Works safety crews and municipal utility teams have to check yards, tunnels and basements for bad air before people go in. They need a tracked gas detection robot that drives ahead of them under remote control, samples the air as it goes, warns them and backs out. It works outdoors in rain and shallow puddles, on gravel, ramps and wet concrete, always outside classified explosion zones. Crews mount their own cameras or lamps on its roof. They look after it in a plain workshop with hand tools, so a damaged track side must come off without opening the housing of the electronics. Anyone standing beside it must be able to stop it by hand, and it must then hold still on a ramp.

The maker is a small robotics firm with machining, sheet metal, welding, printing and electronics benches. Outside suppliers offer moulding, casting, forging, extrusion, gears, heat treatment and finishing.

| Need | Target or limit |
|---|---|
| Yearly volume | 60 |
| Length x width x height | at most 850 x 650 x 320 mm |
| Mass without payload | 25 kg |
| Payload on the roof | 10 kg |
| Top speed; patrol speed | 0.8 m/s; 0.2 m/s |
| Running time | 2 h |
| Ramp, with payload | climb and hold 20 degrees |
| Clearance under the hull | at least 65 mm |
| Gases | oxygen, carbon monoxide, hydrogen sulphide, combustibles, carbon dioxide, solvent vapour |
| Combustibles alarm | 10% of the lower explosive limit |
| Air at the sensors | 90% renewed within 2 s, the sensors' own lag apart |
| Obstacle sensing | all round |
| Weather | rain and shallow puddles |

**Design reasoning**

**What the ground asks of the drives**

I start with the mass, because it sets the torque. My estimate by groups is hull 9.6 kg, track frames with their supports 4.2, wheels 4.25, belts 2.1, drives 3.9, battery 2.6, electronics and gas unit 2.0. That makes about 28.7 kg, already over the 25 kg target. I size everything for 28.7 + 10 = 38.7 kg, or 380 N.

On a 20 degree ramp each belt pulls 380 x sin 20 / 2 = 65 N. Rolling drag at a tenth of the weight adds 19 N. At a pitch radius of 72.8 mm that is 6.1 N m a side. Turning on the spot is harder. With a friction of 1, belts 600 mm long on the ground and 468 mm apart, the turning moment is 380 x 0.6 / 4 = 57 N m. That is 122 N a belt, or 8.9 N m.

I choose a sealed 150 W brushless gearmotor for each side, giving 3 N m at 315 rpm. A 14 to 42 tooth bevel pair at 95% makes 8.5 N m at 105 rpm, which is 0.80 m/s. The drive may peak at 16 N m, so a turn is a short overload. With an assumed 21:1 in the planetary head, the motor's 0.4 N m brake acts through about 63:1, some 25 N m at the wheel before losses, against 4.7 N m on the ramp.

**Where the motors go**

Two 147 mm motors end to end inside the hull need 294 mm. At the front axle the hull is only 286 mm wide, and its floor lies 2 mm above the axle. They would also put a driven shaft through the hull wall, and every track repair would disturb it.

A motor in line with the axle stands 71 mm out of a 76 mm belt. Outward, that makes the robot 686 mm wide, over the limit. Inward, only 53 mm are free beside the hull's corner.

So each motor lies lengthwise in its track frame and drives the front wheel through the bevel pair. Level with the axle it would run into the front road wheel, whose top is at 72 mm while the gearhead's underside would be at 57 mm. I tilt it up by 16 degrees. Its far end then stands 175 mm high, where a flat upper run of belt would lie at 149 mm, so a roller carries the belt over it.

**One frame in the middle of each track**

Two side plates would enclose the wheels, and one would have to come off to change a belt. I use one central frame 28 mm thick with wheel halves on both sides. The belt's guide horns, 28 mm wide, run in the 30 mm gap between the halves. A belt change means slackening the idler and taking off six outer halves, each held by one screw.

The frame is sand cast in A356 and milled. At 120 a year, a pattern suits its windows, rails and bosses better than milling from plate, and the volume is too small for a die. The casting needs 2.5 degrees of draft. Its mounting holes are counterbored on both faces, so one part serves left and right.

Free wheel halves are turned from 6061. Each runs on one sealed double-row bearing, which resists tilting when the load sits at the belt's edge. Fixed 7075 axles carry them. The rear idler sits in a slider moved by a captive M8 screw. Its 10 mm of take-up is about 20 mm of belt, or 1.2%.

A turned post joins each frame to the hull. The whole 380 N on the drive wheel, 304 mm ahead of the post, gives 116 N m about it. Six M5 screws on a 36 mm circle hold about 6 x 6.5 kN x 0.15 x 18 mm = 105 N m by friction. That is too little alone, so a brace runs from each rear corner of the hull to its frame. Its lever about the post is 111 mm, so it would see 1.0 kN if it carried everything.

**The bevel stage inside the wheel**

The gear case hides in the hollow of the drive wheel halves. The 15 mm stainless shaft runs in two 6002 bearings. The pinion is cut on its own shank and has its own pair. Shims set the tooth contact without preloading the bearings. Lip seals run on hardened sleeves, since the softer shaft would wear in mud. A keyed jaw coupling rated at 12 N m takes the motor's 5.6 N m peak and keeps gear forces off its head. Each wheel half takes 8 N m at peak through a 5 mm key. With 2 mm of height and 7 mm of straight length in the aluminium, that is 8000 / 7.5 / 14 = 76 MPa.

**The hull**

A folded and welded box would need separate bosses for the supports, the floor units and sixteen sensors. I cast tub and lid in A356 with 3.5 mm walls. A 6061 band is bonded to the tub's rim. It gives the lid a flat face with one sponge seal and twelve M4 screws, all outside the seal.

The sixteen ultrasonic sensors sit in the lid's edge: four a side, one on each corner, two in front and two behind. The belts reach 232 mm, and the sensors' lower edges are at 241 mm, so their faces clear them. Their beams may not: the belt's outer edge lies 90 mm out and 21 mm below a side sensor's axis, which is only 13 degrees down. Before release I must choose a sensor with a narrower beam than that to each side, or tilt the side sensors up. Payloads screw to eight blind M5 threads in the roof, which cannot leak.

**Air to the sensors**

Sensors open to the air through the wall would be simple, but they give six openings to mud and no single place for test gas. I draw air through a filtered elbow in the front wall into one acetal chamber over six plug-in sensor modules. The pump comes last, so a leak ahead of it draws air in; only the clipped exhaust hose is under pressure. I estimate 10.6 ml in the chamber and 2.6 ml in the inlet tube. At 1 l/min that is 2.6 / 16.7 + 2.3 x 10.6 / 16.7 = 1.6 s for 90% renewal, or 0.3 m at patrol speed.

**Power and leads**

The battery is a bought 25.6 V, 12 Ah lithium iron phosphate pack. At 120 W average, 80% of its 307 Wh lasts 2.05 h. A 30 A fuse, main switch, sealed contactor and dual motor driver follow. Two stop buttons in series, one on the rear panel and one in the lid's front notch, feed the contactor coil, the driver's enable input and both spring-applied brakes. Pressing either cuts the drives and sets the brakes.

One cable a side joins each motor to a keyed plug on the tub's wall. Panel leads run through clips on the side walls, except the charging leads, which end on the battery. With its own leads and straps off, the battery lifts straight out.

**Assembly and service**

The front stop button is fitted to the band on the bench. The bezel, band and fittings go on the tub first, then posts and braces. The track units are built on the bench, bolted on and plugged in. Panel, deck, gas unit, battery and lid follow. A track unit comes off with six M5 screws, one M8 and its plug, with the lid shut.

**Check against the brief**

- Volume: 60 a year suits sand casting, machining and laser cutting; not costed.
- Size: met, against 850 x 650 x 320 mm. It is 756 x 574 x 277 mm over the drive screws and roof pads, and 766 mm long with the belts fully tightened.
- Mass: missed, about 28.7 kg against 25. The cast hull is the first place to save. Sand casting cannot give all 3.7 kg, as the walls would shrink to about 3.5 x 5.9 / 9.6 = 2.2 mm. Before release the buyer must accept 28.7 kg, or the hull must change to thinner welded sheet; whether that saves 3.7 kg with its separate bosses, and still carries the track posts, is to be checked.
- Payload: the eight threads are there; the roof's stiffness under 10 kg is to be tested.
- Speed: 0.80 m/s calculated at the motor's rated speed, with no margin, so to be tested; 0.2 m/s is set by the controller.
- Running time: 2.05 h calculated, with almost no margin; to be tested.
- Ramp: torque and brakes meet 20 degrees; grip on wet concrete is to be tested.
- Clearance: met, 77 mm under the gas outlet's head where 65 mm is asked.
- Gases and alarm: one module for each of the six; the 10% alarm and the backing out that follows it are to be tested with gas.
- Air renewal: 1.6 s estimated; to be tested.
- Obstacle sensing: sensors face all sides, but the side sensors' beams have yet to be cleared of the belts, as said above; blind spots are to be tested.
- Rain and puddles: to be tested.
- Track side off with the hull shut: met with hand tools, as two hex keys fit its seven screws and its plug sits outside the hull.
- Hand stop: the circuit cuts the drives and sets the brakes. The rear button alone would lie 750 mm from someone at the front, so a second one stands in the lid's notch there. It is pressed downward, and its cap lies 34 mm behind the belts' front and 10 mm below the roof, so that a bump cannot latch it and strand the robot in bad air. Reach to both buttons, and holding on the ramp, are to be tested.

Some weak spots stay open. The antenna sits in a notch below roof level, and the lid shades it toward the rear by an estimated 10 dB, so radio range needs a field test; if it falls short, a taller antenna must rise above the roof pads, where the height limit leaves 43 mm. The inlet is low, which suits heavy vapour but finds light gas late. That one I cannot accept, since a crew could walk in under methane, and no intake within the 320 mm height limit reaches gas under a ceiling. So a label of 200 x 70 mm on the roof forbids entry on the robot's word alone, and the manual, still to be written, must do the same: the crew first probes high up from the entrance, then carries a gas detector at head height. That doesn't make the robot find the gas: the buyer has yet to agree to this rule, or else to a raised intake above the height limit. The manual must also keep payloads clear of the label and of the notch with the stop button. Kerb shocks above the standing load are also to be tested. The robot is not explosion-proof and must stay outside classified zones. The model still has the cast hull.

design.py (build123d, millimetres) builds the pieces and their assembly, and ends with product, the parts list, where each made piece names the folder of its shop programs. Part 1 of 4:

FILE: design.py
"""Tracked gas detection robot: a cast hull between two track units, each with its gearmotor in the frame.

x points to the robot's right, y forward, z up; the panel is at the rear.
"""
from functools import cache
from math import acos, atan2, cos, degrees, dist, hypot, pi, radians, sin, sqrt, tan

from build123d import *


# ---------------------------------------------------------------- sizes: belts and wheels
PITCH, BELT_WIDTH, CARCASS, TOOTH_R = 12.7, 76, 3, 3.5
HORN_WIDTH, HORN_HEIGHT, HORN_LENGTH, HORN_LEAD, HORN_EVERY = 28, 10, (12, 5), (3.5, 2.5), 2  # guide horns between the wheel halves
END_TEETH, ROAD_TEETH, GROOVE_R = 36, 17, 3.8
END_PITCH_R, ROAD_PITCH_R = (teeth * PITCH / (2 * pi) for teeth in (END_TEETH, ROAD_TEETH))
END_R, ROAD_R = END_PITCH_R - CARCASS / 2, ROAD_PITCH_R - CARCASS / 2
END_Z, ROAD_Z = (r + CARCASS + TOOTH_R for r in (END_R, ROAD_R))
TRACK_X, WHEELBASE, ROAD_STEP = 234, 600, 150
DRIVE, IDLER, ROLLER = (WHEELBASE / 2, END_Z), (-WHEELBASE / 2, END_Z), (-46, 193)
SMALL_WHEELS = [(ROAD_STEP, ROAD_Z), (0, ROAD_Z), (-ROAD_STEP, ROAD_Z), ROLLER]
# Across a track, sizes count from its middle plane.
WHEEL_BACK, WHEEL_FACE = 15, 39
WEB_BACK, WEB_FACE, RIM_INSIDE_R, RECESS_R = 34.5, 37, 65.5, 62
ROAD_HOLLOW = (15.5, 27, 37)  # hub radius, rim radius, floor
IDLER_HUB_R, IDLER_HUB_BACK = 19, 18
DRIVE_HUB_R, DRIVE_HUB = 15, (31, 43)
BEARING_SEAT = 20  # inner face of each free wheel's bearing
ROAD_BEARING, IDLER_BEARING = (10, 26, 12), (15, 32, 13)
ROAD_CLIP, IDLER_CLIP, CLIP_GROOVE = 27.2, 33.7, 1.3  # grooves for circlips DIN 472
ROAD_SEAT, IDLER_SEAT, PRESS = 14, 18, 0.03  # axles in the frame and the slider
END_WASHER = (6.4, 20, 4)  # bore, diameter and thickness of the washers that clamp the end wheels

# ---------------------------------------------------------------- sizes: track frame
FRAME_HALF, DRAFT = 14, 2.5
RIDGE, RIDGE_HALF, RIDGE_SLOPE = 1, 4, 20  # along the parting
MOTOR_SLOPE = 16
RAIL_IN, RAIL_OUT, RAIL_TIP, RAIL_SCREW, RAIL_SEAT, RAIL_STOCK = 24, 35, 96, 29, 198, 2.5  # the drive is located between milled flanks up to RAIL_SEAT
BLOCK_SCREWS, CASE_SCREWS = (128, 153, 183), (102, 113)  # along the motor's axis, from the drive axle
DRAIN_AT, DRAIN_D, GUTTER_R, GUTTER_DEPTH = 138, 5, 5.5, 3.5  # the motor's room drains into a gutter across the lower rail
GUARD_R, GUARD_WALL, BOSS_R, RAIL_THREAD = 40, 5.5, 11.5, 11
SEAT_WEB = (11, 4)  # behind a small wheel: at the axle's boss and at the guard
POST, FOOT, PAD_R, PAD_CIRCLE, PAD_BORE = (-4, 136), (-80, 52), 25, 36, 16  # the pad at FOOT is a spare mounting face
PAD_COUNTERBORE = (9.5, 5.5)
LUG, LUG_R, LUG_SEAT = (-220, 139), 14, (16, 8.5)  # for the brace's lower end
SLIDER_FRONT, SLIDER_REAR, SLIDER_LIP = 45, 14, (16, 17)
SLACKEN, TIGHTEN = 9, 10
TAIL_END, TAIL_HALF, TAIL_ROOT, SLOT_HALF = IDLER[0] - SLIDER_REAR - TIGHTEN, 22.5, 34, 12.1  # the tensioner's fork
SPANNER_WINDOW, BRIDGE, NECK_NOTCH = (-203, 15.5), (-226, -242), 8.1
END_PLATE_SCREW = 17

# ---------------------------------------------------------------- sizes: bevel stage, inside the drive wheel
MODULE, PINION_TEETH, GEAR_TEETH, BEVEL_FACE, PRESSURE_ANGLE, BACKLASH = 1.5, 14, 42, 10.5, 22.5, 0.12
CASE_R, CASE_BORE, CASE_TOP, CASE_FLOOR, CASE_BOTTOM = 37, 68, 20, -13, -16.5
COVER_CIRCLE, COVER_D, COVER_THICK, COVER_THREAD, LOBE_R = 78, 86, 3, 7, 4.5
SHAFT_D, SHAFT_BEARING, SHAFT_SEAT, SEAL, BOSS_END, CASE_BOSS_R = 15, (15, 32, 9), 16, (20, 26, 4), 30, 19
SLEEVE_RECESS = (16.6, 1.3)  # for an O-ring 15 x 1
KEY, KEY_DEPTH, KEYWAY, GEAR_HUB = 5, 3, 9.8, 2
KEY_LENGTH, WHEEL_KEY, GEAR_KEY = 12, 37, 9
NECK_FROM, NECK_TO, NECK_HALF, CASE_FLANGE, CASE_END, EAR_HALF, EAR_TOP, EAR_THREAD = 44, 78, 16, 92, 119, 41, 26, 8.2
PINION_NOSE, NOSE_SEAT, TAIL_SEAT, COUPLING_ROOM = 22.5, 34, 88, 100
NOSE_BEARING, TAIL_BEARING = (12, 24, 6), (10, 26, 8)
# Gear and pinion each lie between two packs of shims DIN 988, of 0.1 to 0.9. The sum of a pair takes up the measured room, so that no bearing is preloaded;
# a shim moved from one pack to the other shifts the teeth, up to 0.4 each way, for contact and backlash.
SHIM, MESH_SHIM, PINION_SHIM = 0.5, (15, 21), (10, 16)
GEAR_BACK = SHAFT_SEAT - SHIM
STUB_D, STUB_KEY, STUB_KEYSEAT, STUB_KEYWAY = 10, (3, 10), 3.2, 6.4  # keys DIN 6885; seat and way count from the axis
COUPLING_D, COUPLING_HUB, COUPLING_GAP, COUPLING_FLOAT = 25, 11, 12, 0.8
BLOCK_END, BLOCK_HALF, BLOCK_FLANGE, BLOCK_TOP, BLOCK_STEP, BLOCK_NOSE = 195, RAIL_IN - 0.1, 35, 24, (147, 21), 16
BLOCK_SCREW_SEAT, COUNTERBORE, SPIGOT = 17.5, 7.5, (36, 3)
TIE_SCREWS, TIE_SEAT, TIE_THREAD = [(side * y, z) for side in (-1, 1) for y, z in ((20, 17), (18.5, -18.5))], 149, 11.5  # they draw the case against the block
GEARHEAD_AT, GEARHEAD_D, GEARHEAD_PILOT, GEARHEAD_CIRCLE, GEARHEAD_WALL, GEARHEAD_THREAD = 135, 42, 28, 35, 8, 10
GEARHEAD_LENGTH, MOTOR_D, MOTOR_LENGTH = 52, 40, 147
MOTOR_LEAD, MOTOR_SOCKET, SOCKET_THREAD, PLUG_THREAD, PLUG_ELBOW = 250, (75, 105), 16, 17, (30, 24)

# ---------------------------------------------------------------- sizes: hull; insets count from the seam band's edge
HULL_X, HULL_Y, SIDE_Y, END_X, CORNER_R = 181, 368, 258, 82, 18
NOTCH_X, NOTCH_Y, NOTCH_R = 36, 244, 6
WALL = 3.5
BAND_BOTTOM, BAND_TOP, BAND_WIDTH, BAND_LUG_R, NOTCH_DECK, NOTCH_RIB = 224, 236, 11.5, 11.5, 3, 12
TUB_INSET, TUB_TOP, TUB_BOTTOM, TUB_EDGE_R = 5.5, 228, 80, 11
TONGUE, TONGUE_FOOT, BOND_GAP = 3.8, BAND_BOTTOM, 0.5  # the tub's rim is milled on its top and both flanks
RAMP = ((-285, TUB_BOTTOM), (-360, 100))
WAIST_X, RELIEF, RELIEF_SLOPE = 135, (-300, 219), 30
POST_FACE, POST_PAD, POST_FLANGE, POST_CIRCLE, POST_SPIGOT = 168, 159, 72, 60, 20
# Two ribs run down one wall, across the floor and up the other wall; between them a pad backs each track post. Their edges as (x, z, radius)
RIB, RIB_DRAFT, RIB_STEP, RIB_BLEND = 5.4, 0.5, 74, 3
RIB_EDGE = [(128, 92, 12), (141, 150, 60), (164, 216, 4), (HULL_X, 222, 0)]
PAD_EDGE = [(POST_PAD - 1, TUB_BOTTOM, 0), (POST_PAD, 166, 12), (HULL_X, 201, 0)]
BRACE_BOSS, BRACE_BOSS_D, BRACE_BLEND, BRACE_X, BRACE_THREAD = (-312, 196), 30, 6, 148, 16
EYE_D, EYE_WIDTH, EYE_FLAT, ROD_D, BUSH = 36, 24, 17, 10, (8, 16, 26)
ROD_THREAD, ROD_RELIEF, ROD_IN_EYE, ROD_ADJUST, BUSH_PRESS = 6, (4.6, 1.6), 8.2, 3, 0.04
LID_TOP, LID_INSET, LID_DRAFT, LID_EDGE_R, LID_FOOT = 271, 4, 6, 7, (2.6, 4)
LID_SCREW_INSET, LID_BAY_R, LID_BAY_BLEND, LID_LUG, BAND_THREAD = 12.5, 7.5, 2, 5, 8.2
SEAL_INSET, SEAL_BAY_R, SEAL_MOUTH_R, SEAL_CORD, SEAL_GROOVE = 5, 8, 4, 4, (4.5, 2.8)  # the square sponge cord is squeezed by 30%
SONAR_Z, SONAR_STEP, SONAR_REAR, SONAR_CORNER, SONAR_INSET, SONAR_BOSS_R, SONAR_THREAD = 253, 133, 59, 57, 2, 17, 18
SONAR_FRONT = 63
SCREW_SIDE, SCREW_CORNER = 121, 100
SCREW_LOBE = 26  # one more on each lobe beside the notch
PAD_ROW, PLINTH, PAD_THICK, PLINTH_SLOPE, PLINTH_BLEND = 126, 4.5, 1.5, 25, 3
CENTRE_PAD, CORNER_PAD, SIDE_PAD = (90, 32), (54, 70), (36, 32)
PADS = {CENTRE_PAD: [(0, row * PAD_ROW) for row in (-2, -1, 0, 1)],
        CORNER_PAD: [(sx * 128, sy * 221) for sx in (-1, 1) for sy in (-1, 1)],
        SIDE_PAD: [(sx * 134, row * PAD_ROW) for sx in (-1, 1) for row in (-1, 0, 1)]}
PAYLOAD_HOLES, PAYLOAD_THREAD, PAYLOAD_BOSS = [(0, -25), (0, 25)], 10, (11, 261)  # blind M5 under each corner pad, closed by flush plugs
PAYLOAD_POINTS = [(x + dx, y + dy) for x, y in PADS[CORNER_PAD] for dx, dy in PAYLOAD_HOLES]
ANTENNA = (0, 283)
VENT, OUTLET = (0, 303), (60, -255)
FRONT_STOP = (0, 332)  # in the lid's notch and pressed downward, so that a bump cannot latch it
LABEL, LABEL_AT = (200, 70, 0.5), (0, -PAD_ROW / 2)  # on the roof between the pads, to be read from behind
INLET_Z, INLET_BARB = 100, (8, 6.5)  # low in the front wall, where heavy vapour lies

# ---------------------------------------------------------------- sizes: panel, from the middle of its opening
PANEL_Z, OPENING, OPENING_R, OPENING_CHAMFER, FUNNEL_WALL = 167.5, (130, 83), 6.5, 1.5, 2.5
BEZEL_OUTLINE = [(-74, -50, 6), (74, -50, 6), (81, 56, 1), (-81, 56, 1)]
PLATE_FRONT, PLATE_THICK, GASKET, GASKET_SPACER = -12, 3, 3, (3.2, 6, 2)  # four spacers set the foam's squeeze to a third
BEZEL_FRONT, BEZEL_SEAT, BEZEL_BACK, LIP = 7, PLATE_FRONT - PLATE_THICK - GASKET_SPACER[2], -21, 4
BEZEL_SCREWS, BEZEL_THREAD = [(x, 50.5) for x in (-55, 0, 55)], 5.3
PLATE_SCREWS = [(sx * 58.5, sy * 35) for sx in (-1, 1) for sy in (-1, 1)]
CONTROLS = {"charge": (-47, 9, 12), "charge fuse": (-27, 9, 12), "logic fuse": (-7, 9, 12), "stop": (-49, -15, 16),
            "main": (-25, -16, 12), "mode": (-6, -14, 6), "start": (19, -17, 12), "buzzer": (44, -17, 16)}  # x, y, thread
CARD_READER, CARD_SLOT, CARD_STEP = (20, 9), (26, 4), 8  # for two SD cards, 24 x 2.1
LAMPS, LAMP_D = [(39, 20 - 7.5 * k) for k in range(4)], 3
STOP_COLLAR, STOP_TRAVEL = 13, 3  # pressed home, the cap still stands above bezel and toggles

# ---------------------------------------------------------------- sizes: inside the hull
FLOOR_BOSS_D, FLOOR_THREAD, DECK_Z, DECK_THICK, SHEET, STANDOFF, BOARD = 10, 9, 94, 2, 1.5, 8, 1.6
BATTERY, BATTERY_Y, STRAP_STEP, STRAP_WIDTH, STRAP_SCREW, TRAY_LIP, BEND_R = (180, 110, 78), -165, 64, 18, 106, 14, 1.5
DECK = [(-112, -90, 8), (112, -90, 8), (112, 166, 8), (-112, 166, 8)]
DECK_SCREWS = [(sx * 102, y) for sx in (-1, 1) for y in (-80, 156)]
GAS_TRAY = [(-70, 170, 6), (159, 170, 6), (159, 254, 6), (146, 270, 6), (50, 270, 6), (50, 218, 6), (-70, 218, 6)]  # it lifts straight out, beside the notch
GAS_TRAY_SCREWS = [(-62, 194), (44, 194), (152, 180), (152, 246)]
STRAP_SCREWS = [(sx * STRAP_SCREW, BATTERY_Y + sy * STRAP_STEP / 2) for sx in (-1, 1) for sy in (-1, 1)]
# Units on the deck and the gas tray: middle, and the spread of their screws.
MOUNTS = {"fuse": ((-101, -40), (0, 42)), "contactor": ((-72, -45), (0, 48)), "converter": ((-78, 30), (0, 66)), "radio": ((52, 132), (58, 0)),
          "driver": ((0, 58), (66, 44)), "computer": ((-42, 128), (58, 49)), "control": ((30, -38), (110, 70)),
          "pump": ((14, 194), (32, 0)), "flow": ((-32, 194), (30, 0)), "gas": ((98, 232), (84, 62))}
CONTROL_BOARD, GAS_BOARD, GAS_BOARD_SHIFT, SONAR_BOARD = (120, 80), (92, 96), -13, (76, 150)
SONAR_BOARD_SCREWS, SONAR_BOARD_Z, SONAR_BOARD_THREAD = [(sx * 33, sy * 63) for sx in (-1, 1) for sy in (-1, 1)], 259, 7.5
CONTROL_PLUGS = {"supply": (-40, -33), "stop": (-27, -33), "mode": (-14, -33), "start": (-1, -33), "buzzer": (12, -33), "lamps": (32, -33),
                 "coil": (-52, -10), "converter": (-42, 33), "driver": (-27, 33), "computer": (-11, 33), "gas": (8, 33), "sonar": (34, 33),
                 "enable": (-52, -21), "left brake": (32, -10), "right brake": (32, 10), "front stop": (21, 33)}
GAS_PLUGS = {"pump": (-28, -54), "control": (0, -54), "flow": (26, -54)}
SONAR_PLUGS = [(side * 24, 15 * (k - 3.5)) for side in (-1, 1) for k in range(8)]
SONAR_LOOM_PLUG, PLUG_HEIGHT = (0, -64), 10
CHAMBER, CHAMBER_R, CHAMBER_FLANGE, CHAMBER_ROOF, CHAMBER_WALL, CHAMBER_DUCT = (92, 70, 27), 4, 10, 20, 3, 7
CHAMBER_CORD, CHAMBER_GROOVE, CHAMBER_LAND = 2, (3, 1.6), 4.5
GAS_CELL, CELL_STEP, CELL_BORE, CELL_ROOM = (20, 16.6), 23, (21, 17.4), 16  # the ledge round the room over each cell keeps it in its sockets
GAS_CELLS = [(i * CELL_STEP, j * CELL_STEP / 2) for i in (-1, 0, 1) for j in (-1, 1)]
CELL_PINS, CELL_PIN_D = [(-4.8, -4.8), (4.8, -4.8), (6.75, 0), (0, 6.75)], 1.5
SOCKET_HOLE, SOCKET_FLANGE = 2.4, 0.4
TUBE, TUBE_BEND, BARB, GAS_BORE, PORT_STEP, PORT_D, PORT_THREAD, HOSE_CLIP = (6, 4), 15, 9, 2.6, 16, 8, 15, (5.8, 7, 4)
CLIPS_Y, CLIP_Z, CABLE_CLIP, LOOM_X = (-262, -180), 113.5, (16, 30, 12.5), 120.5
PUMP, FLOW_SENSOR, FOOT_THICK, SONAR_LENGTH = (22, 50, 26), (20, 44, 16), 2, 26
TERMINALS = {"battery": {"plus": (-60, 0, 84), "charge": (-36, 0, 84), "minus": (60, 0, 84)},
             "fuse": {"in": (0, -12, 24), "out": (0, 12, 24)},
             "contactor": {"in": (-8, -9, 47), "out": (-8, 9, 47), "coil": (9, 0, 45)},
             "converter": {"in": (0, -21, 24), "out": (0, 21, 24)},
             "radio": {"data": (-14, 0, 17), "aerial": (12, 10, 17)},
             "driver": {"plus": (-14, -20, 13), "minus": (-4, -20, 13), "serial": (14, -20, 10), "enable": (24, -20, 10), "left": (-31, 0, 13), "right": (31, 0, 13)},
             "computer": {"supply": (-20, -20, 10), "serial": (8, -20, 10), "radio": (31, 8, 10), "data": (31, -8, 10)},
             "pump": {"leads": (0, -20, 30)}, "flow": {"leads": (0, -17, 20)}}  # x, y and the height of each

# ---------------------------------------------------------------- sizes: standard parts
THREAD_PITCH = {3: 0.5, 4: 0.7, 5: 0.8, 6: 1, 8: 1.25}
CLEARANCE = {3: 3.4, 4: 4.5, 5: 5.5, 6: 6.6, 8: 9}
CAP_HEAD = {3: (5.5, 3, 2.5), 4: (7, 4, 3), 5: (8.5, 5, 4), 6: (10, 6, 5), 8: (13, 8, 6)}  # ISO 4762: diameter, height, key
NUT = {6: (10, 5.2), 8: (13, 6.8)}  # ISO 4032: across flats, height
BUTTON_HEAD = {3: (5.7, 1.65, 2), 5: (9.5, 2.75, 3), 6: (10.5, 3.3, 4), 8: (14, 4.4, 5)}  # ISO 7380
PRESS_NUT_HOLE, LEAD_IN, SEAT_FIT = 4.2, 0.5, 0.01  # interference of a bearing ring in its seat (M7) or on its shaft (m5)
ROAD_WASHER = (5.3, 15, 1.2)  # ISO 7093
UP, DOWN = (Align.CENTER, Align.CENTER, Align.MIN), (Align.CENTER, Align.CENTER, Align.MAX)
SIDES = (-1, 1)


# ================================================================ sketches and cutters that many pieces use
def rounded(corners):
    """A polygon through (x, y, corner radius)."""
    area = sum(a[0] * b[1] - b[0] * a[1] for a, b in zip(corners, corners[1:] + corners[:1]))
    with BuildSketch() as sketch:
        Polygon([c[:2] for c in corners[::1 if area > 0 else -1]], align=None)
        for x, y, radius in (c for c in corners if len(c) > 2 and c[2]):
            fillet(sketch.vertices().sort_by_distance((x, y, 0))[0], radius)
    return sketch.sketch


def sharp_corners(sketch):
    """The vertices at which the sketch that is being built has a kink."""
    ends = [(edge @ t, edge % t) for edge in sketch.edges() for t in (0, 1)]
    ways = [(v, [way for at, way in ends if (at - Vector(v)).length < 1e-4]) for v in sketch.vertices()]
    return [v for v, (a, b) in ways if abs(a.dot(b)) < 0.999]


def half_section(outside, inside=()):
    """The section of a round piece about Z: its outside and its bore as (diameter, z), both with z rising."""
    inside = inside or [(0, outside[0][1]), (0, outside[-1][1])]
    with BuildSketch(Plane.XZ) as sketch:
        with BuildLine():
            Polyline([(d / 2, z) for d, z in [*outside, *inside[::-1]]], close=True)
        make_face()
    return sketch.sketch


def steps(start, *lengths):
    """A stepped outline from z = start: (diameter, z at which it ends)."""
    starts = [start, *(z for _, z in lengths)]
    return [(d, at) for (d, z), before in zip(lengths, starts) for at in (before, z)]


def both_ends(half):
    """The outline of a piece that is alike at both ends."""
    return [(d, -z) for d, z in half[::-1]] + half


def circle_of(diameter, count, start=0):
    return [(diameter / 2 * cos(radians(start + 360 * k / count)), diameter / 2 * sin(radians(start + 360 * k / count))) for k in range(count)]


def corners_of(spread, at=(0, 0)):
    """The two or four places of a unit's screws."""
    return sorted({(at[0] + sx * spread[0] / 2, at[1] + sy * spread[1] / 2) for sx in SIDES for sy in SIDES})


def drilled_depth(d, thread):
    return thread + 1.6 * THREAD_PITCH[d]


@cache
def tapped(d, thread, flat=False):
    """A blind tapped hole down from z = 0, with its core hole and the drill's point."""
    core, end = d - THREAD_PITCH[d], -drilled_depth(d, thread)
    point = [] if flat else [(0.01, end - 0.3 * core)]
    with BuildPart() as cutter:
        revolve(half_section([*point, (core, end), (core, -thread), (d, -thread), (d, 0)]), Axis.Z)
    return cutter.part


@cache
def pin(d, length):
    """A plain hole down from z = 0."""
    with BuildPart() as cutter:
        Cylinder(d / 2, length, align=DOWN)
    return cutter.part


def cut_at(places, cutter):
    """Cuts the piece that is being built at each of the places."""
    with Locations(*places):
        add(cutter, mode=Mode.SUBTRACT)


def level(points, z, down=False):
    """Places on the plane at height z; with down, they look along -Z."""
    return [Pos(x, y, z) * Rot(180 * down, 0, 0) for x, y in points]


def within(frames, places):
    return [frame * at for frame in frames for at in places]


def facing(origin, z_dir, x_dir):
    return Plane(origin=origin, x_dir=x_dir, z_dir=z_dir).location


# ================================================================ the hull's plan
def plan_corners(inset, notch=False):
    slant = atan2(HULL_X - END_X, HULL_Y - SIDE_Y)
    side = (HULL_X - inset, SIDE_Y - inset * tan(slant / 2), CORNER_R - inset)
    end = (END_X - inset * tan(pi / 4 - slant / 2), HULL_Y - inset, CORNER_R - inset)
    right = [(end[0], -end[1], end[2]), (side[0], -side[1], side[2]), side, end]
    if notch:
        right += [(NOTCH_X + inset, HULL_Y - inset, CORNER_R - inset), (NOTCH_X + inset, NOTCH_Y - inset, NOTCH_R + inset)]
    return right + [(-x, y, r) for x, y, r in right[::-1]]


def plan(inset, notch=False):
    return rounded(plan_corners(inset, notch))


def stations(side_ys, along_corner, rear_xs):
    """Places round the band's edge, each with its x pointing outward."""
    run = Vector(HULL_X - END_X, SIDE_Y - HULL_Y).normalized()
    x, y = END_X + along_corner * run.X, HULL_Y + along_corner * run.Y
    found = []
    for sx in SIDES:
        corner = [Location((sx * x, sy * y, 0), degrees(atan2(sy * run.X, -sx * run.Y))) for sy in SIDES]
        found += [corner[0], *(Location((sx * HULL_X, at, 0), 90 - 90 * sx) for at in side_ys), corner[1]]
    return found + [Location((at, -HULL_Y, 0), -90) for at in rear_xs]


SONARS = stations([k * SONAR_STEP for k in (-1.5, -0.5, 0.5, 1.5)], SONAR_CORNER, (-SONAR_REAR, SONAR_REAR))
SONARS += [Location((side * SONAR_FRONT, HULL_Y, 0), 90) for side in SIDES]
SONAR_SEATS = [at * facing((-SONAR_INSET, 0, SONAR_Z), (1, 0, 0), (0, 1, 0)) for at in SONARS]
LID_SCREWS = [*stations((-SCREW_SIDE, SCREW_SIDE), SCREW_CORNER, [0]), Location((0, NOTCH_Y, 0), 90), *stations((), SCREW_LOBE, ())[1::2]]
LID_SCREWS = [at * Pos(-LID_SCREW_INSET, 0) for at in LID_SCREWS]
LID_SCREW_POINTS = [(at.position.X, at.position.Y) for at in LID_SCREWS]


def bay(radius):
    """A U round a lid screw, open outward."""
    with BuildSketch() as sketch:
        with Locations((15, 0)):
            SlotCenterToCenter(30, 2 * radius)
    return sketch.sketch


def plan_with_bays(inset, bay_r, mouth_r):
    with BuildSketch() as sketch:
        add(plan(inset, notch=True))
        cut_at(LID_SCREWS, bay(bay_r))
        fillet(sharp_corners(sketch), mouth_r)
    return sketch.sketch


def seal_track(width):
    """A strip along the lid's seal, which passes inside the screws."""
    with BuildSketch() as sketch:
        for off, mode in ((-width / 2, Mode.ADD), (width / 2, Mode.SUBTRACT)):
            add(plan_with_bays(SEAL_INSET + off, SEAL_BAY_R + off, SEAL_MOUTH_R - off), mode=mode)
    return sketch.sketch


def wall_at(z):
    """How far the tub's wall lies inside the band's edge at height z."""
    return TUB_INSET + (TUB_TOP - z) * tan(radians(DRAFT))


PANEL = facing((0, wall_at(PANEL_Z) - HULL_Y, PANEL_Z), (0, -cos(radians(DRAFT)), -sin(radians(DRAFT))), (1, 0, 0))
INLET = facing((0, HULL_Y - wall_at(INLET_Z), INLET_Z), (0, cos(radians(DRAFT)), -sin(radians(DRAFT))), (1, 0, 0))


# ================================================================ the track's layout, in (y, z)
def on_motor(along, across):
    """A point by its distance along the motor's axis from the drive axle, and above that axis."""
    a = radians(MOTOR_SLOPE)
    return DRIVE[0] - along * cos(a) + across * sin(a), DRIVE[1] + along * sin(a) + across * cos(a)


def across_track(side, at, face, angle=0):
    """A place on a track's middle plane, with its z along face * x, and its x at an angle above forward."""
    return facing((side * TRACK_X, *at), (face, 0, 0), (0, cos(angle), sin(angle)))


def drive_frame(side):
    """At the drive axle: x along the motor, z outward."""
    return across_track(side, DRIVE, side, pi - radians(MOTOR_SLOPE))


def socket_seat(side):
    y, z = MOTOR_SOCKET
    return facing((side * (HULL_X - wall_at(z)), y, z), (side * cos(radians(DRAFT)), 0, -sin(radians(DRAFT))), (0, 1, 0))


BELT_WHEELS = [(DRIVE, END_PITCH_R), (ROLLER, ROAD_PITCH_R), (IDLER, END_PITCH_R)]


def belt_wraps():
    """For each wheel that the belt goes round: centre, pitch radius, the angles at which the belt comes and leaves, and the next straight run."""
    pairs = list(zip(BELT_WHEELS, BELT_WHEELS[1:] + BELT_WHEELS[:1]))
    leaves = [(atan2(b[1] - a[1], b[0] - a[0]) - acos((ra - rb) / dist(a, b))) % (2 * pi) for (a, ra), (b, rb) in pairs]
    comes = [leaves[-1] - 2 * pi, *leaves[:-1]]
    return [(a, ra, start, end, sqrt(dist(a, b) ** 2 - (ra - rb) ** 2)) for ((a, ra), (b, rb)), start, end in zip(pairs, comes, leaves)]


WRAPS = belt_wraps()
BELT_LENGTH = sum(r * (end - start) + run for _, r, start, end, run in WRAPS)
BELT_TEETH = round(BELT_LENGTH / PITCH)
BELT_STEP = BELT_LENGTH / BELT_TEETH


def belt_point(way, out=0):
    """The point that lies out from the pitch line, so far along the belt from the bottom of the drive wheel."""
    for (y, z), r, start, end, run in WRAPS:
        arc = r * (end - start)
        if way <= arc + run + 1e-6:
            a, straight = start + min(way, arc) / r, max(way - arc, 0)
            return y + (r + out) * cos(a) - straight * sin(a), z + (r + out) * sin(a) + straight * cos(a)
        way -= arc + run


def groove_angle(centre):
    """The angle at which the nearest tooth of the belt stands in a wheel."""
    y, z = min((belt_point((k + 0.25) * BELT_STEP) for k in range(BELT_TEETH)), key=lambda p: round(dist(p, centre), 3))
    return atan2(z - centre[1], y - centre[0])


# ================================================================ hull
def creases(part, convex):
    """The sharp edges of a solid that lie under its top face, either convex or concave."""
    top, found = part.bounding_box().max.Z, []
    for edge in part.edges():
        middle = edge @ 0.5
        faces = [f for f in part.faces() if any(edge.is_same(e) for e in f.edges())]
        a, b = (f.normal_at(middle) for f in faces)
        if middle.Z < top - 0.01 and a.dot(b) < 0.999 and part.is_inside(middle + (a - b).normalized() * 0.2) != convex:
            found.append(edge)
    return found


def tub_body(inset, top):
    """The tub's outside, or with an inset the room in it: a drafted prism, less the rear ramp and a relief for each brace."""
    blank = TUB_TOP + 32
    rise = (blank - TUB_TOP) * tan(radians(DRAFT))
    (y0, z0), (y1, z1) = RAMP
    ramp, slope = (z1 - z0) / (y0 - y1), tan(radians(RELIEF_SLOPE))
    lift, relief_z = inset * hypot(1, ramp), RELIEF[1] + inset * hypot(1, slope)
    with BuildPart() as relief:
        with BuildSketch(Plane.YZ):
            Polygon((-400, 0), (RELIEF[0] + relief_z / slope, 0), (-400, relief_z + (400 + RELIEF[0]) * slope), align=None)
        extrude(amount=HULL_X + 20, both=True)
        with BuildSketch(Plane.XZ):
            foot, head = (WAIST_X - inset + (z - TUB_TOP) * tan(radians(DRAFT)) for z in (-10, 300))
            Polygon((-foot, -10), (foot, -10), (head, 300), (-head, 300), align=None)
        extrude(amount=500, both=True, mode=Mode.SUBTRACT)
    with BuildPart() as body:
        with BuildSketch(Plane((0, 0, blank), (1, 0, 0), (0, 0, -1))):
            Polygon([c[:2] for c in plan_corners(TUB_INSET + inset - rise)], align=None)
        extrude(amount=blank - TUB_BOTTOM - inset, taper=DRAFT)
        with BuildSketch(Plane.YZ):
            Polygon((-400, z0 + lift - 20 * ramp), (y0 + 20, z0 + lift - 20 * ramp), (-400, z0 + lift + (400 + y0) * ramp), align=None)
        extrude(amount=HULL_X, both=True, mode=Mode.SUBTRACT)
        add(relief.part, mode=Mode.SUBTRACT)
        fillet(creases(body.part, convex=False), 12 + inset)
        fillet(creases(body.part, convex=True), TUB_EDGE_R - inset)
        split(bisect_by=Plane.XY.offset(top), keep=Keep.BOTTOM)
    return body.part


FLOOR_BOSSES = STRAP_SCREWS + DECK_SCREWS + GAS_TRAY_SCREWS


def post_ribs():
    """The ribs and pads that lead each track's yaw and roll into the floor and the rim."""
    across, foot = Plane.XZ.offset(-POST[0]), (HULL_X, TUB_BOTTOM, 0)
    with BuildPart() as ribs:
        with BuildSketch(Plane.XY.offset(TUB_BOTTOM)):
            with Locations([(0, POST[0] + side * RIB_STEP / 2) for side in SIDES]):
                Rectangle(2 * HULL_X, RIB)
        extrude(amount=TUB_TOP - TUB_BOTTOM, taper=RIB_DRAFT)
        half = [*RIB_EDGE, foot]
        extrude(across * rounded(half + [(-x, z, r) for x, z, r in half[::-1]]), RIB_STEP, both=True, mode=Mode.INTERSECT)
        for side in SIDES:
            extrude(across * rounded([(side * x, z, r) for x, z, r in [*PAD_EDGE, foot]]), RIB_STEP / 2, both=True)
    return ribs.part


def tub_room(stock=0):
    """The room in the tub, less the ribs, pads and bosses that stand in it."""
    with BuildPart() as room:
        add(tub_body(WALL, TONGUE_FOOT))
        add(post_ribs(), mode=Mode.SUBTRACT)
        fillet([edge for edge in creases(room.part, convex=True) if abs(edge.center().Y - POST[0]) < RIB_STEP], RIB_BLEND)
        extrude(Pos(0, 0, TONGUE_FOOT) * plan(TUB_INSET + TONGUE + stock), TUB_TOP + stock + 1 - TONGUE_FOOT)
        with BuildSketch(Plane.XY.offset(DECK_Z)):
            with Locations(FLOOR_BOSSES):
                Circle(FLOOR_BOSS_D / 2)
            with Locations(OUTLET):
                Circle(FLOOR_BOSS_D / 2 + 2)
        extrude(amount=TUB_BOTTOM - DECK_Z, taper=-5, mode=Mode.SUBTRACT)
    return room.part


def tub_outside(stock=0):
    """The tub as a solid; as cast it has stock on the top and flank of its rim and on the ends of the brace bosses."""
    with BuildPart() as outside:
        add(tub_body(0, TONGUE_FOOT))
        with Locations((0, *BRACE_BOSS)):
            Cylinder(BRACE_BOSS_D / 2, 2 * (BRACE_X + stock), rotation=(0, 90, 0))
        fillet(outside.edges(Select.NEW), BRACE_BLEND)
        extrude(Pos(0, 0, TONGUE_FOOT) * plan(TUB_INSET - stock), TUB_TOP + stock - TONGUE_FOOT, taper=-DRAFT * bool(stock))
    return outside.part


def funnel(grow):
    """The panel's opening, grown all round."""
    with BuildSketch() as sketch:
        RectangleRounded(OPENING[0] + 2 * grow, OPENING[1] + 2 * grow, OPENING_R + grow)
    return sketch.sketch


def post_seat(side):
    return facing((side * POST_FACE, *POST), (side, 0, 0), (0, 1, 0))


POST_BOLTS = circle_of(POST_CIRCLE, 4, 45)


@cache
def make_tub():
    with BuildPart() as tub:
        add(tub_outside())
        add(tub_room(), mode=Mode.SUBTRACT)
        extrude(PANEL * funnel(FUNNEL_WALL + 1), 8, both=True, mode=Mode.SUBTRACT)
        cut_at([PANEL * at for at in level(BEZEL_SCREWS, 1)], pin(CLEARANCE[3], 6))
        for side in SIDES:
            seat = post_seat(side)
            cut_at([seat * Pos(0, 0, 10)], pin(POST_FLANGE + 2, 10))
            cut_at([seat], pin(POST_SPIGOT, 3))
            cut_at([seat * at for at in level(POST_BOLTS, 0)], pin(6, 16))
            cut_at([socket_seat(side) * Pos(0, 0, 1)], pin(SOCKET_THREAD + 0.25, 6))
            cut_at([facing((side * BRACE_X, *BRACE_BOSS), (side, 0, 0), (0, 1, 0))], tapped(8, BRACE_THREAD))
        cut_at(level(FLOOR_BOSSES, DECK_Z), tapped(4, FLOOR_THREAD))
        cut_at(level([OUTLET], DECK_Z), pin(PORT_D, 20))
        cut_at([INLET * Pos(0, 0, 1)], pin(PORT_D + 0.5, 6))
    return tub.part


def tombstone(radius, foot):
    """A round head on a foot that widens by the draft."""
    a = radians(DRAFT)
    half = radius / cos(a) + foot * tan(a)
    with BuildSketch() as sketch:
        with BuildLine():
            shoulders = [(side * radius * cos(a), radius * sin(a)) for side in SIDES]
            Polyline(shoulders[0], (-half, -foot), (half, -foot), shoulders[1])
            ThreePointArc(shoulders[1], (0, radius), shoulders[0])
        make_face()
    return sketch.sketch


def plinths(grow, z):
    with BuildSketch(Plane.XY.offset(z)) as sketch:
        for size, places in PADS.items():
            with Locations(places):
                RectangleRounded(size[0] + 2 * grow, size[1] + 2 * grow, max(3 + grow, 1))
    return sketch.sketch


def lid_room(stock=0):
    """The room under the lid, less its screw bays and the bosses for the sonar board and the payload."""
    bottom, lean = BAND_TOP - stock, stock * tan(radians(LID_DRAFT))
    with BuildPart() as room:
        extrude(Pos(0, 0, bottom - 1) * plan(LID_INSET + WALL - lean, notch=True), LID_TOP - WALL - bottom + 1, taper=LID_DRAFT)
        fillet(room.edges().group_by(Axis.Z)[-1], LID_EDGE_R - WALL)
        extrude(plinths(-1.5, LID_TOP + PLINTH - WALL), -PLINTH - 1, taper=-PLINTH_SLOPE)
        for at in LID_SCREWS:
            extrude(Pos(0, 0, bottom - 1) * at * bay(LID_BAY_R + WALL), 45, taper=-DRAFT, mode=Mode.SUBTRACT)
        with BuildSketch(Plane.XY.offset(SONAR_BOARD_Z)):
            with Locations(SONAR_BOARD_SCREWS):
                Circle(4)
        extrude(amount=LID_TOP - SONAR_BOARD_Z, taper=-5, mode=Mode.SUBTRACT)
        with BuildSketch(Plane.XY.offset(PAYLOAD_BOSS[1])):
            with Locations(PAYLOAD_POINTS):
                Circle(PAYLOAD_BOSS[0] / 2)
        extrude(amount=LID_TOP + PLINTH - PAYLOAD_BOSS[1], taper=-5, mode=Mode.SUBTRACT)
    return room.part


def lid_outside(stock=0):
    """The lid as a solid; as cast it has stock on its rim."""
    bottom, lean = BAND_TOP - stock, stock * tan(radians(LID_DRAFT))
    with BuildPart() as outside:
        extrude(Pos(0, 0, bottom) * plan(LID_INSET - lean, notch=True), LID_TOP - bottom, taper=LID_DRAFT)
        fillet(outside.edges().group_by(Axis.Z)[-1], LID_EDGE_R)
        with BuildPart(mode=Mode.SUBTRACT):
            for at in LID_SCREWS:
                extrude(Pos(0, 0, BAND_TOP + LID_LUG) * at * bay(LID_BAY_R), 40, taper=-DRAFT)
        fillet(outside.edges(Select.NEW).filter_by_position(Axis.Z, BAND_TOP + LID_LUG + 1, LID_TOP + 1), LID_BAY_BLEND)
        extrude(Pos(0, 0, BAND_TOP + LID_FOOT[1]) * plan(LID_FOOT[0], notch=True), -LID_FOOT[1] - stock, taper=-DRAFT)
        extrude(plinths(0.5, LID_TOP + PLINTH), -PLINTH - 0.5, taper=-PLINTH_SLOPE)
        roof = outside.faces().filter_by(Plane.XY).filter_by_position(Axis.Z, LID_TOP - 0.1, LID_TOP + 0.1)[0]
        fillet([edge for foot in roof.inner_wires() for edge in foot.edges()], PLINTH_BLEND)
        for seat in SONAR_SEATS:
            extrude(seat * tombstone(SONAR_BOSS_R, SONAR_Z - bottom), -14)
    return outside.part


@cache
def make_lid():
    with BuildPart() as lid:
        add(lid_outside())
        add(lid_room(), mode=Mode.SUBTRACT)
        cut_at([seat * Pos(0, 0, 1) for seat in SONAR_SEATS], pin(SONAR_THREAD, 14))
        cut_at(level(LID_SCREW_POINTS, BAND_TOP + LID_LUG), pin(CLEARANCE[4], LID_LUG))
        cut_at(level(SONAR_BOARD_SCREWS, SONAR_BOARD_Z, down=True), tapped(3, SONAR_BOARD_THREAD))
        cut_at(level(PAYLOAD_POINTS, LID_TOP + PLINTH), tapped(5, PAYLOAD_THREAD))
    return lid.part


def band_opening():
    with BuildSketch() as sketch:
        add(plan(BAND_WIDTH, notch=True))
        with Locations(LID_SCREW_POINTS):
            Circle(BAND_LUG_R, mode=Mode.SUBTRACT)
        fillet(sharp_corners(sketch), 6)
    return sketch.sketch


def rim_strip(grow):
    """The tongue on the tub's rim; grown by the bond's gap, the groove for it under the band."""
    with BuildSketch() as sketch:
        add(plan(TUB_INSET - grow))
        add(plan(TUB_INSET + TONGUE + grow), mode=Mode.SUBTRACT)
    return sketch.sketch


def band_pocket():
    """The hollow under the floor of the lid's notch, inside the seal's groove; the rib in it carries the threads of antenna and vent."""
    front = HULL_Y - BAND_WIDTH - 1
    with BuildSketch() as sketch:
        with Locations((0, (front + NOTCH_Y) / 2)):
            RectangleRounded(2 * (NOTCH_X + 1), front - NOTCH_Y, 7)
        with Locations((0, (ANTENNA[1] + VENT[1]) / 2)):
            SlotCenterToCenter(dist(ANTENNA, VENT), NOTCH_RIB, rotation=90, mode=Mode.SUBTRACT)
    return sketch.sketch


@cache
def make_seam_band():
    with BuildPart() as band:
        with BuildSketch(Plane.XY.offset(BAND_BOTTOM)):
            add(plan(0))
            add(band_opening(), mode=Mode.SUBTRACT)
        extrude(amount=BAND_TOP - BAND_BOTTOM)
        extrude(Pos(0, 0, BAND_BOTTOM) * rim_strip(BOND_GAP), TUB_TOP - BAND_BOTTOM, mode=Mode.SUBTRACT)
        extrude(Pos(0, 0, BAND_BOTTOM) * band_pocket(), BAND_TOP - BAND_BOTTOM - NOTCH_DECK, mode=Mode.SUBTRACT)
        extrude(Pos(0, 0, BAND_TOP) * seal_track(SEAL_GROOVE[0]), -SEAL_GROOVE[1], mode=Mode.SUBTRACT)
        cut_at(level(LID_SCREW_POINTS, BAND_TOP), tapped(4, BAND_THREAD))
        cut_at(level([ANTENNA, VENT], BAND_TOP), pin(6, BAND_TOP - BAND_BOTTOM))
        cut_at(level([FRONT_STOP], BAND_TOP), pin(CONTROLS["stop"][2] + 0.3, BAND_TOP - BAND_BOTTOM))
    return band.part


@cache
def make_lid_seal():
    """Closed-cell sponge: it closes with a third of a newton a millimetre, which bows no span of the lid."""
    with BuildPart() as seal:
        extrude(seal_track(SEAL_CORD), SEAL_CORD)
    return seal.part


def pad(size, holes=()):
    """A bare plate on which a payload stands."""
    with BuildPart() as plate:
        with BuildSketch():
            RectangleRounded(*size, 3)
            for at in holes:
                with Locations(at):
                    Circle(CLEARANCE[5] / 2, mode=Mode.SUBTRACT)
        extrude(amount=PAD_THICK)
    return plate.part


def make_centre_pad():
    return pad(CENTRE_PAD)


def make_corner_pad():
    return pad(CORNER_PAD, PAYLOAD_HOLES)


def make_side_pad():
    return pad(SIDE_PAD)


@cache
def make_warning_label():
    """Its print is not drawn"""
    with BuildPart() as label:
        with BuildSketch():
            RectangleRounded(*LABEL[:2], 3)
        extrude(amount=LABEL[2])
    return label.part


@cache
def make_sonar_ring():
    with BuildPart() as ring:
        with BuildSketch():
            add(tombstone(SONAR_BOSS_R - 0.5, SONAR_Z - BAND_TOP - 0.5))
            Circle(SONAR_THREAD / 2 + 0.2, mode=Mode.SUBTRACT)
        extrude(amount=PAD_THICK)
    return ring.part


def lip_opening():
    """The hole behind the panel plate, with a lug at each corner for a screw."""
    with BuildSketch() as sketch:
        Rectangle(OPENING[0] - 2 * LIP, OPENING[1] - 2 * LIP)
        with Locations([(x * 1.1, y * 1.15) for x, y in PLATE_SCREWS]):
            RectangleRounded(24, 23, 5, mode=Mode.SUBTRACT)
        fillet(sharp_corners(sketch), 3.2)
    return sketch.sketch


@cache
def make_panel_bezel():
    with BuildPart() as bezel:
        extrude(rounded(BEZEL_OUTLINE), BEZEL_FRONT)
        extrude(funnel(FUNNEL_WALL), BEZEL_BACK)
        extrude(Pos(0, 0, BEZEL_SEAT) * funnel(0), BEZEL_FRONT - BEZEL_SEAT, mode=Mode.SUBTRACT)
        chamfer(bezel.faces().sort_by(Axis.Z)[-1].inner_wires()[0].edges(), OPENING_CHAMFER)
        extrude(lip_opening(), BEZEL_BACK, mode=Mode.SUBTRACT)
        cut_at(level(PLATE_SCREWS, BEZEL_SEAT), pin(3, BEZEL_SEAT - BEZEL_BACK))
        cut_at(level(BEZEL_SCREWS, 0, down=True), tapped(3, BEZEL_THREAD, flat=True))
    return bezel.part


CARD_SLOTS = [(CARD_READER[0], CARD_READER[1] + side * CARD_STEP / 2) for side in SIDES]


@cache
def make_panel_plate():
    with BuildPart() as plate:
        with BuildSketch():
            add(funnel(-0.4))
            for x, y, thread in CONTROLS.values():
                with Locations((x, y)):
                    Circle(thread / 2 + 0.15, mode=Mode.SUBTRACT)
            with Locations(CARD_SLOTS):
                RectangleRounded(*CARD_SLOT, 1, mode=Mode.SUBTRACT)
            with Locations(LAMPS):
                Circle(LAMP_D / 2 + 0.1, mode=Mode.SUBTRACT)
            with Locations(PLATE_SCREWS):
                Circle(CLEARANCE[3] / 2, mode=Mode.SUBTRACT)
        extrude(amount=PLATE_THICK)
    return plate.part


@cache
def make_panel_gasket():
    """Closed-cell EPDM foam, soft enough for the four corner screws to squeeze it evenly."""
    with BuildPart() as gasket:
        with BuildSketch():
            add(funnel(-0.4))
            add(lip_opening(), mode=Mode.SUBTRACT)
            with Locations(PLATE_SCREWS):
                Circle(GASKET_SPACER[1] / 2, mode=Mode.SUBTRACT)
        extrude(amount=GASKET)
    return gasket.part


# ================================================================ track frame, drawn in (y, z) with its thickness along Z
def rail_points(alongs):
    return [on_motor(along, side * RAIL_SCREW) for along in alongs for side in SIDES]


POST_HOLES, FOOT_HOLES = circle_of(PAD_CIRCLE, 6), circle_of(PAD_CIRCLE, 4, 45)
PAD_BOLTS = [(at[0] + x, at[1] + y) for at, holes in ((POST, POST_HOLES), (FOOT, FOOT_HOLES)) for x, y in holes]
END_PLATE_SEATS = [facing((TAIL_END, END_Z + side * END_PLATE_SCREW, 0), (-1, 0, 0), (0, 1, 0)) for side in SIDES]
FRAME_WINDOWS = [
    [(139, 87.6, 3), (22, 121, 4), (10, 110, 8), (17, 77, 10), (29, 70, 25), (39, 55, 3), (112, 55, 3), (122, 72, 25), (139, 79, 3)],
    [(-61, 136, 4), (-61, 68, 4), (-1, 86, 5), (-4, 110, 3), (-30, 110, 20), (-30, 136, 3)],
    [(-68, 138.5, 4), (-192, 100.5, 4), (-192, 78, 4), (-170, 76, 10), (-150, 81, 38), (-129, 75, 20), (-116, 64, 5), (-102, 66, 5), (-91, 78, 20), (-68, 78, 4)]]


def frame_outline():
    """The frame's edge at the parting: lower rail, wheel guards, lower pad, tail, brace lug, rear arm, upper rail and the motor's slot."""
    tail, low, high = TAIL_END - 2.5, END_Z - TAIL_HALF, END_Z + TAIL_HALF
    front, middle, rear = ([(y + side * GUARD_R, ROAD_Z, 2) for side in (1, -1)] for y in (ROAD_STEP, 0, -ROAD_STEP))
    lug = [(LUG[0] - LUG_R, END_Z + TAIL_ROOT, 8), *((LUG[0] + side * LUG_R, LUG[1] + LUG_R, LUG_R - 1) for side in SIDES), (LUG[0] + LUG_R, 106, 8)]
    seat, free = RAIL_IN - RAIL_STOCK, RAIL_IN + 0.5
    upper, lower = ([(*on_motor(RAIL_TIP, side * seat), 1), (*on_motor(RAIL_SEAT, side * seat), 4), (*on_motor(RAIL_SEAT + 10, side * free), 4)] for side in (1, -1))
    return [(*on_motor(RAIL_TIP, -RAIL_OUT), 2), (ROAD_STEP + GUARD_R, 73, 3), *front, (104, 48, 5), (46, 48, 5), *middle,
            (-37, 67, 3), (-55, 60, 3), (-55, 27, 24), (-98, 27, 18), *rear, (-193, low, 4), (tail, low, 1), (tail, high, 1), *lug,
            (-76, 145, 4), (-87, 184, 20), (-86, 197, 2), (*on_motor(337, RAIL_OUT), 2), (*on_motor(RAIL_TIP, RAIL_OUT), 2), *upper,
            (*on_motor(322, free), 5), (-11, POST[1] + PAD_R, 3), (POST[0] + PAD_R, POST[1] + PAD_R, PAD_R - 1), (*on_motor(283, -free), 2.5), *lower[::-1]]


def slider_slot(stock=0):
    """The fork in which the slider runs, and the window in which spanners turn and lock the tension screw."""
    with BuildSketch() as sketch:
        for front, rear, half in ((BRIDGE[1], TAIL_END - 12, SLOT_HALF), (SPANNER_WINDOW[0], BRIDGE[0], SPANNER_WINDOW[1])):
            with Locations(((front + rear) / 2, END_Z)):
                RectangleRounded(front - rear - 2 * stock, 2 * (half - stock), 5.2)
    return sketch.sketch


def drive_slot(past=20):
    """Between the rails' milled flanks, with the gutter under the motor block's drain."""
    with BuildSketch() as sketch:
        add(rounded([(*on_motor(along, side * RAIL_IN), GUTTER_R) for along, side in ((RAIL_TIP - past, 1), (RAIL_SEAT + past, 1), (RAIL_SEAT + past, -1), (RAIL_TIP - past, -1))]))
        with Locations(on_motor(DRAIN_AT, GUTTER_R - GUTTER_DEPTH - RAIL_IN)):
            Circle(GUTTER_R)
    return sketch.sketch


def parting_ridge():
    """One half of the ridge that runs round the frame and its windows; its flank slopes into the wall."""
    edge = offset(rounded(frame_outline()), RIDGE)
    windows = [offset(rounded(window), -RIDGE) for window in FRAME_WINDOWS]
    with BuildPart() as ridge:
        extrude(edge, RIDGE_HALF, dir=(0, 0, 1), taper=RIDGE_SLOPE)
        for window in windows:
            extrude(window, RIDGE_HALF, dir=(0, 0, 1), taper=-RIDGE_SLOPE, mode=Mode.SUBTRACT)
    return ridge.part


def frame_casting(stock=0):
    """The frame as cast, with stock on both faces and round the tensioner."""
    half, seat_d = FRAME_HALF + stock, 2 * (GUARD_R - GUARD_WALL - 0.5)
    lean = 2 * half * tan(radians(DRAFT))
    ridge = parting_ridge()
    with BuildPart() as seat:  # sunk behind each small wheel; its floor rises toward the boss
        revolve(half_section([(seat_d, SEAT_WEB[1] / 2), (seat_d + lean, half + 1)], [(2 * BOSS_R, SEAT_WEB[0] / 2), (BOSS_R, half + 1)]), Axis.Z)
    with BuildPart() as casting:
        face = offset(rounded(frame_outline()), -half * tan(radians(DRAFT)), mode=Mode.PRIVATE)
        extrude(Pos(0, 0, half) * face, half, dir=(0, 0, -1), taper=-DRAFT)
        for window in FRAME_WINDOWS:
            extrude(rounded(window), half, dir=(0, 0, 1), taper=-DRAFT, mode=Mode.SUBTRACT)
        add(ridge)
        extrude(slider_slot(stock), half, taper=-DRAFT * bool(stock), mode=Mode.SUBTRACT)
        cut_at(level(SMALL_WHEELS, 0), seat.part)
        with BuildSketch():
            with Locations(SMALL_WHEELS):
                Circle(BOSS_R + 0.5)
        extrude(amount=half, taper=DRAFT)
        mirror(about=Plane.XY)
    return casting.part

@cache
def make_track_frame():
    with BuildPart() as frame:
        add(frame_casting())
        split(bisect_by=Plane.YZ.offset(TAIL_END))
        extrude(drive_slot(), FRAME_HALF, both=True, mode=Mode.SUBTRACT)
        with Locations((sum(BRIDGE) / 2, END_Z, -NECK_NOTCH / 2)):  # notch for the tension screw's neck
            Box(BRIDGE[0] - BRIDGE[1], NECK_NOTCH, 20, align=UP, mode=Mode.SUBTRACT)
        for points, d in ((SMALL_WHEELS, ROAD_SEAT), ((POST, FOOT), PAD_BORE), (PAD_BOLTS, CLEARANCE[5]), ([LUG], CLEARANCE[8]),
                          (rail_points(CASE_SCREWS), CLEARANCE[4]), (rail_points(BLOCK_SCREWS), 4 - THREAD_PITCH[4])):
            cut_at(level(points, FRAME_HALF), pin(d, 2 * FRAME_HALF))
        for face in SIDES:  # both faces are alike, so that one frame serves left and right
            cut_at(level(PAD_BOLTS, face * FRAME_HALF, face < 0), pin(*PAD_COUNTERBORE))
            cut_at(level([LUG], face * FRAME_HALF, face < 0), pin(*LUG_SEAT))
            cut_at(level(rail_points(BLOCK_SCREWS), face * FRAME_HALF, face < 0), pin(4, RAIL_THREAD))
        cut_at(END_PLATE_SEATS, tapped(4, RAIL_THREAD))
    return frame.part


# ================================================================ wheels and belt
def cut_grooves(radius, teeth):
    with BuildSketch(Plane.XY.offset(WHEEL_BACK)) as grooves:
        with PolarLocations(radius, teeth):
            Circle(GROOVE_R)
    extrude(grooves.sketch, WHEEL_FACE - WHEEL_BACK, mode=Mode.SUBTRACT)


def bearing_bore(back, bearing, clip, face, mouth):
    """A free wheel's bore: shoulder, bearing seat, circlip groove and lead-in."""
    _, outer, width = bearing
    end = BEARING_SEAT + width
    return [*steps(back, (outer - 4, BEARING_SEAT), (outer - SEAT_FIT, end), (clip, end + CLIP_GROOVE), (outer - SEAT_FIT, face - mouth)), (outer + 2 * mouth, face)]


ROAD_BORE = bearing_bore(WHEEL_BACK, ROAD_BEARING, ROAD_CLIP, WHEEL_FACE, 1)
IDLER_BORE = bearing_bore(IDLER_HUB_BACK, IDLER_BEARING, IDLER_CLIP, WEB_FACE, 1)
DRIVE_BORE = [(SHAFT_D + 2 * LEAD_IN, DRIVE_HUB[0]), *steps(DRIVE_HUB[0] + LEAD_IN, (SHAFT_D, DRIVE_HUB[1]))]
END_RIM = [(2 * RIM_INSIDE_R, WEB_BACK), (2 * RIM_INSIDE_R, WHEEL_BACK), (2 * END_R, WHEEL_BACK), (2 * END_R, WHEEL_FACE), (2 * RECESS_R, WHEEL_FACE), (2 * RECESS_R, WEB_FACE)]


@cache
def make_road_wheel():
    hub, rim, floor = ROAD_HOLLOW
    with BuildPart() as wheel:
        revolve(half_section(steps(WHEEL_BACK, (2 * ROAD_R, WHEEL_FACE)), ROAD_BORE), Axis.Z)
        with BuildSketch(Plane.XY.offset(WHEEL_BACK)):
            Circle(rim)
            Circle(hub, mode=Mode.SUBTRACT)
        extrude(amount=floor - WHEEL_BACK, mode=Mode.SUBTRACT)
        cut_grooves(ROAD_R, ROAD_TEETH)
    return wheel.part


@cache
def make_idler_wheel():
    with BuildPart() as wheel:
        revolve(half_section([*steps(IDLER_HUB_BACK, (2 * IDLER_HUB_R, WEB_BACK)), *END_RIM], IDLER_BORE), Axis.Z)
        cut_grooves(END_R, END_TEETH)
    return wheel.part


def cut_keyway(bottom, top):
    """DIN 6885 keyway 5 wide in a 15 mm bore, toward +X."""
    with Locations((0, 0, bottom)):
        Box(KEYWAY, KEY, top - bottom, align=(Align.MIN, Align.CENTER, Align.MIN), mode=Mode.SUBTRACT)


@cache
def make_drive_wheel():
    back, front = DRIVE_HUB
    with BuildPart() as wheel:
        revolve(half_section([*steps(back, (2 * DRIVE_HUB_R, WEB_BACK)), *END_RIM, *steps(WEB_FACE, (2 * DRIVE_HUB_R, front))], DRIVE_BORE), Axis.Z)
        cut_grooves(END_R, END_TEETH)
        cut_keyway(back, front)
    return wheel.part


def belt_loop(out):
    """The area inside the line that runs so far outside the belt's pitch line."""
    with BuildSketch() as sketch:
        with BuildLine():
            way = 0
            for _, r, start, end, run in WRAPS:
                arc = r * (end - start)
                ThreePointArc(*(belt_point(way + arc * part, out) for part in (0, 0.5, 1)))
                Line(belt_point(way + arc, out), belt_point(way + arc + run, out))
                way += arc + run
        make_face()
    return sketch.sketch


def horn():
    """A guide horn that stands on the carcass along +Y; its tip is narrowed, to find the gap between the wheel halves."""
    foot, tip = (length / 2 for length in HORN_LENGTH)
    with BuildPart() as piece:
        with BuildSketch():
            Polygon((-foot, -1), (foot, -1), (tip, HORN_HEIGHT), (-tip, HORN_HEIGHT), align=None)
        extrude(amount=HORN_WIDTH / 2, both=True)
        half = [(-1, HORN_WIDTH), (HORN_HEIGHT - HORN_LEAD[0], HORN_WIDTH / 2), (HORN_HEIGHT, HORN_WIDTH / 2 - HORN_LEAD[1])]
        extrude(Plane.YZ * rounded(half + [(y, -z) for y, z in half[::-1]]), foot, both=True, mode=Mode.INTERSECT)
    return piece.part


def horn_place(way):
    (y, z), (y_in, z_in) = (belt_point(way, -CARCASS / 2 - depth) for depth in (0, 1))
    return Location((y, z, 0), degrees(atan2(z_in - z, y_in - y)) - 90)


@cache
def make_belt():
    """A rubber track with half-round teeth on both sides and its cord in the middle of the carcass; the wheels are cut to this profile, not to ISO 5296."""
    with BuildSketch() as tread:
        add(belt_loop(CARCASS / 2))
        with Locations([belt_point((k + 0.25) * BELT_STEP, CARCASS / 2 - 0.1) for k in range(BELT_TEETH)]):
            Circle(TOOTH_R + 0.1)
    with BuildSketch() as room:
        add(belt_loop(-CARCASS / 2))
        with Locations([belt_point((k + 0.25) * BELT_STEP, -CARCASS / 2) for k in range(BELT_TEETH)]):
            Circle(TOOTH_R, mode=Mode.SUBTRACT)
    with BuildPart() as belt:
        extrude(tread.sketch, BELT_WIDTH / 2, both=True)
        extrude(room.sketch, BELT_WIDTH / 2, both=True, mode=Mode.SUBTRACT)
        with Locations([horn_place((k + 0.25) * BELT_STEP) for k in range(0, BELT_TEETH, HORN_EVERY)]):
            add(horn())
    return belt.part


# ================================================================ axles and tensioner
def axle_outline(bearing, seat, stop):
    """A journal at each end, a seat that is pressed in, and a collar that stops it."""
    journal, end = bearing[0] - 0.01, BEARING_SEAT + bearing[2] - 0.4
    return [(journal - 1, -end), *steps(0.5 - end, (journal, -BEARING_SEAT)), (seat - 1, -BEARING_SEAT), *steps(1.5 - BEARING_SEAT, (seat + PRESS, stop), (seat + 3.5, stop + 1.5)),
            *steps(stop + 1.5, (seat, BEARING_SEAT), (journal, end - 0.5)), (journal - 1, end)]


ROAD_AXLE, IDLER_AXLE = axle_outline(ROAD_BEARING, ROAD_SEAT, FRAME_HALF), axle_outline(IDLER_BEARING, IDLER_SEAT, SLIDER_LIP[1])
END_THREAD = {5: 12, 6: 16}


def shaft(outline, screw):
    """A turned shaft with a tapped hole in each end."""
    with BuildPart() as piece:
        revolve(half_section(outline), Axis.Z)
        for face in SIDES:
            cut_at(level([(0, 0)], face * outline[-1][1], face < 0), tapped(screw, END_THREAD[screw]))
    return piece.part


@cache
def make_road_axle():
    return shaft(ROAD_AXLE, 5)


@cache
def make_idler_axle():
    return shaft(IDLER_AXLE, 6)


SLIDER_THREAD, SLIDER_SLOT = 29, (SLOT_HALF - 0.1, FRAME_HALF + 0.15)  # a slot's floor and flank


@cache
def make_slider():
    """Carries the idler's axle; X points forward, and its lips embrace the frame's fork."""
    lip_y, lip_z = SLIDER_LIP
    with BuildPart() as slider:
        with BuildSketch(Plane.YZ.offset(-SLIDER_REAR)):
            Rectangle(2 * lip_y, 2 * lip_z)
            with Locations([(side * (SLIDER_SLOT[0] + 5), 0) for side in SIDES]):
                Rectangle(10, 2 * SLIDER_SLOT[1], mode=Mode.SUBTRACT)
        extrude(amount=SLIDER_FRONT + SLIDER_REAR)
        cut_at([Pos(0, 0, lip_z)], pin(IDLER_SEAT, 2 * lip_z))
        cut_at([facing((SLIDER_FRONT, 0, 0), (1, 0, 0), (0, 1, 0))], tapped(8, SLIDER_THREAD))
    return slider.part


# The tension screw along Z from the back of its collar: thread in the slider, collar, neck, thread for the lock nut, and a hexagon for a spanner.
TENSION_REACH, TENSION_HEX, TENSION_COLLAR = 27, (5.5, 8), BRIDGE[1] - (IDLER[0] + SLIDER_FRONT + SLACKEN)
TENSION_NECK = TENSION_COLLAR + BRIDGE[0] - BRIDGE[1]
TENSION_THREAD = (TENSION_NECK - 4, TENSION_NECK + 9)
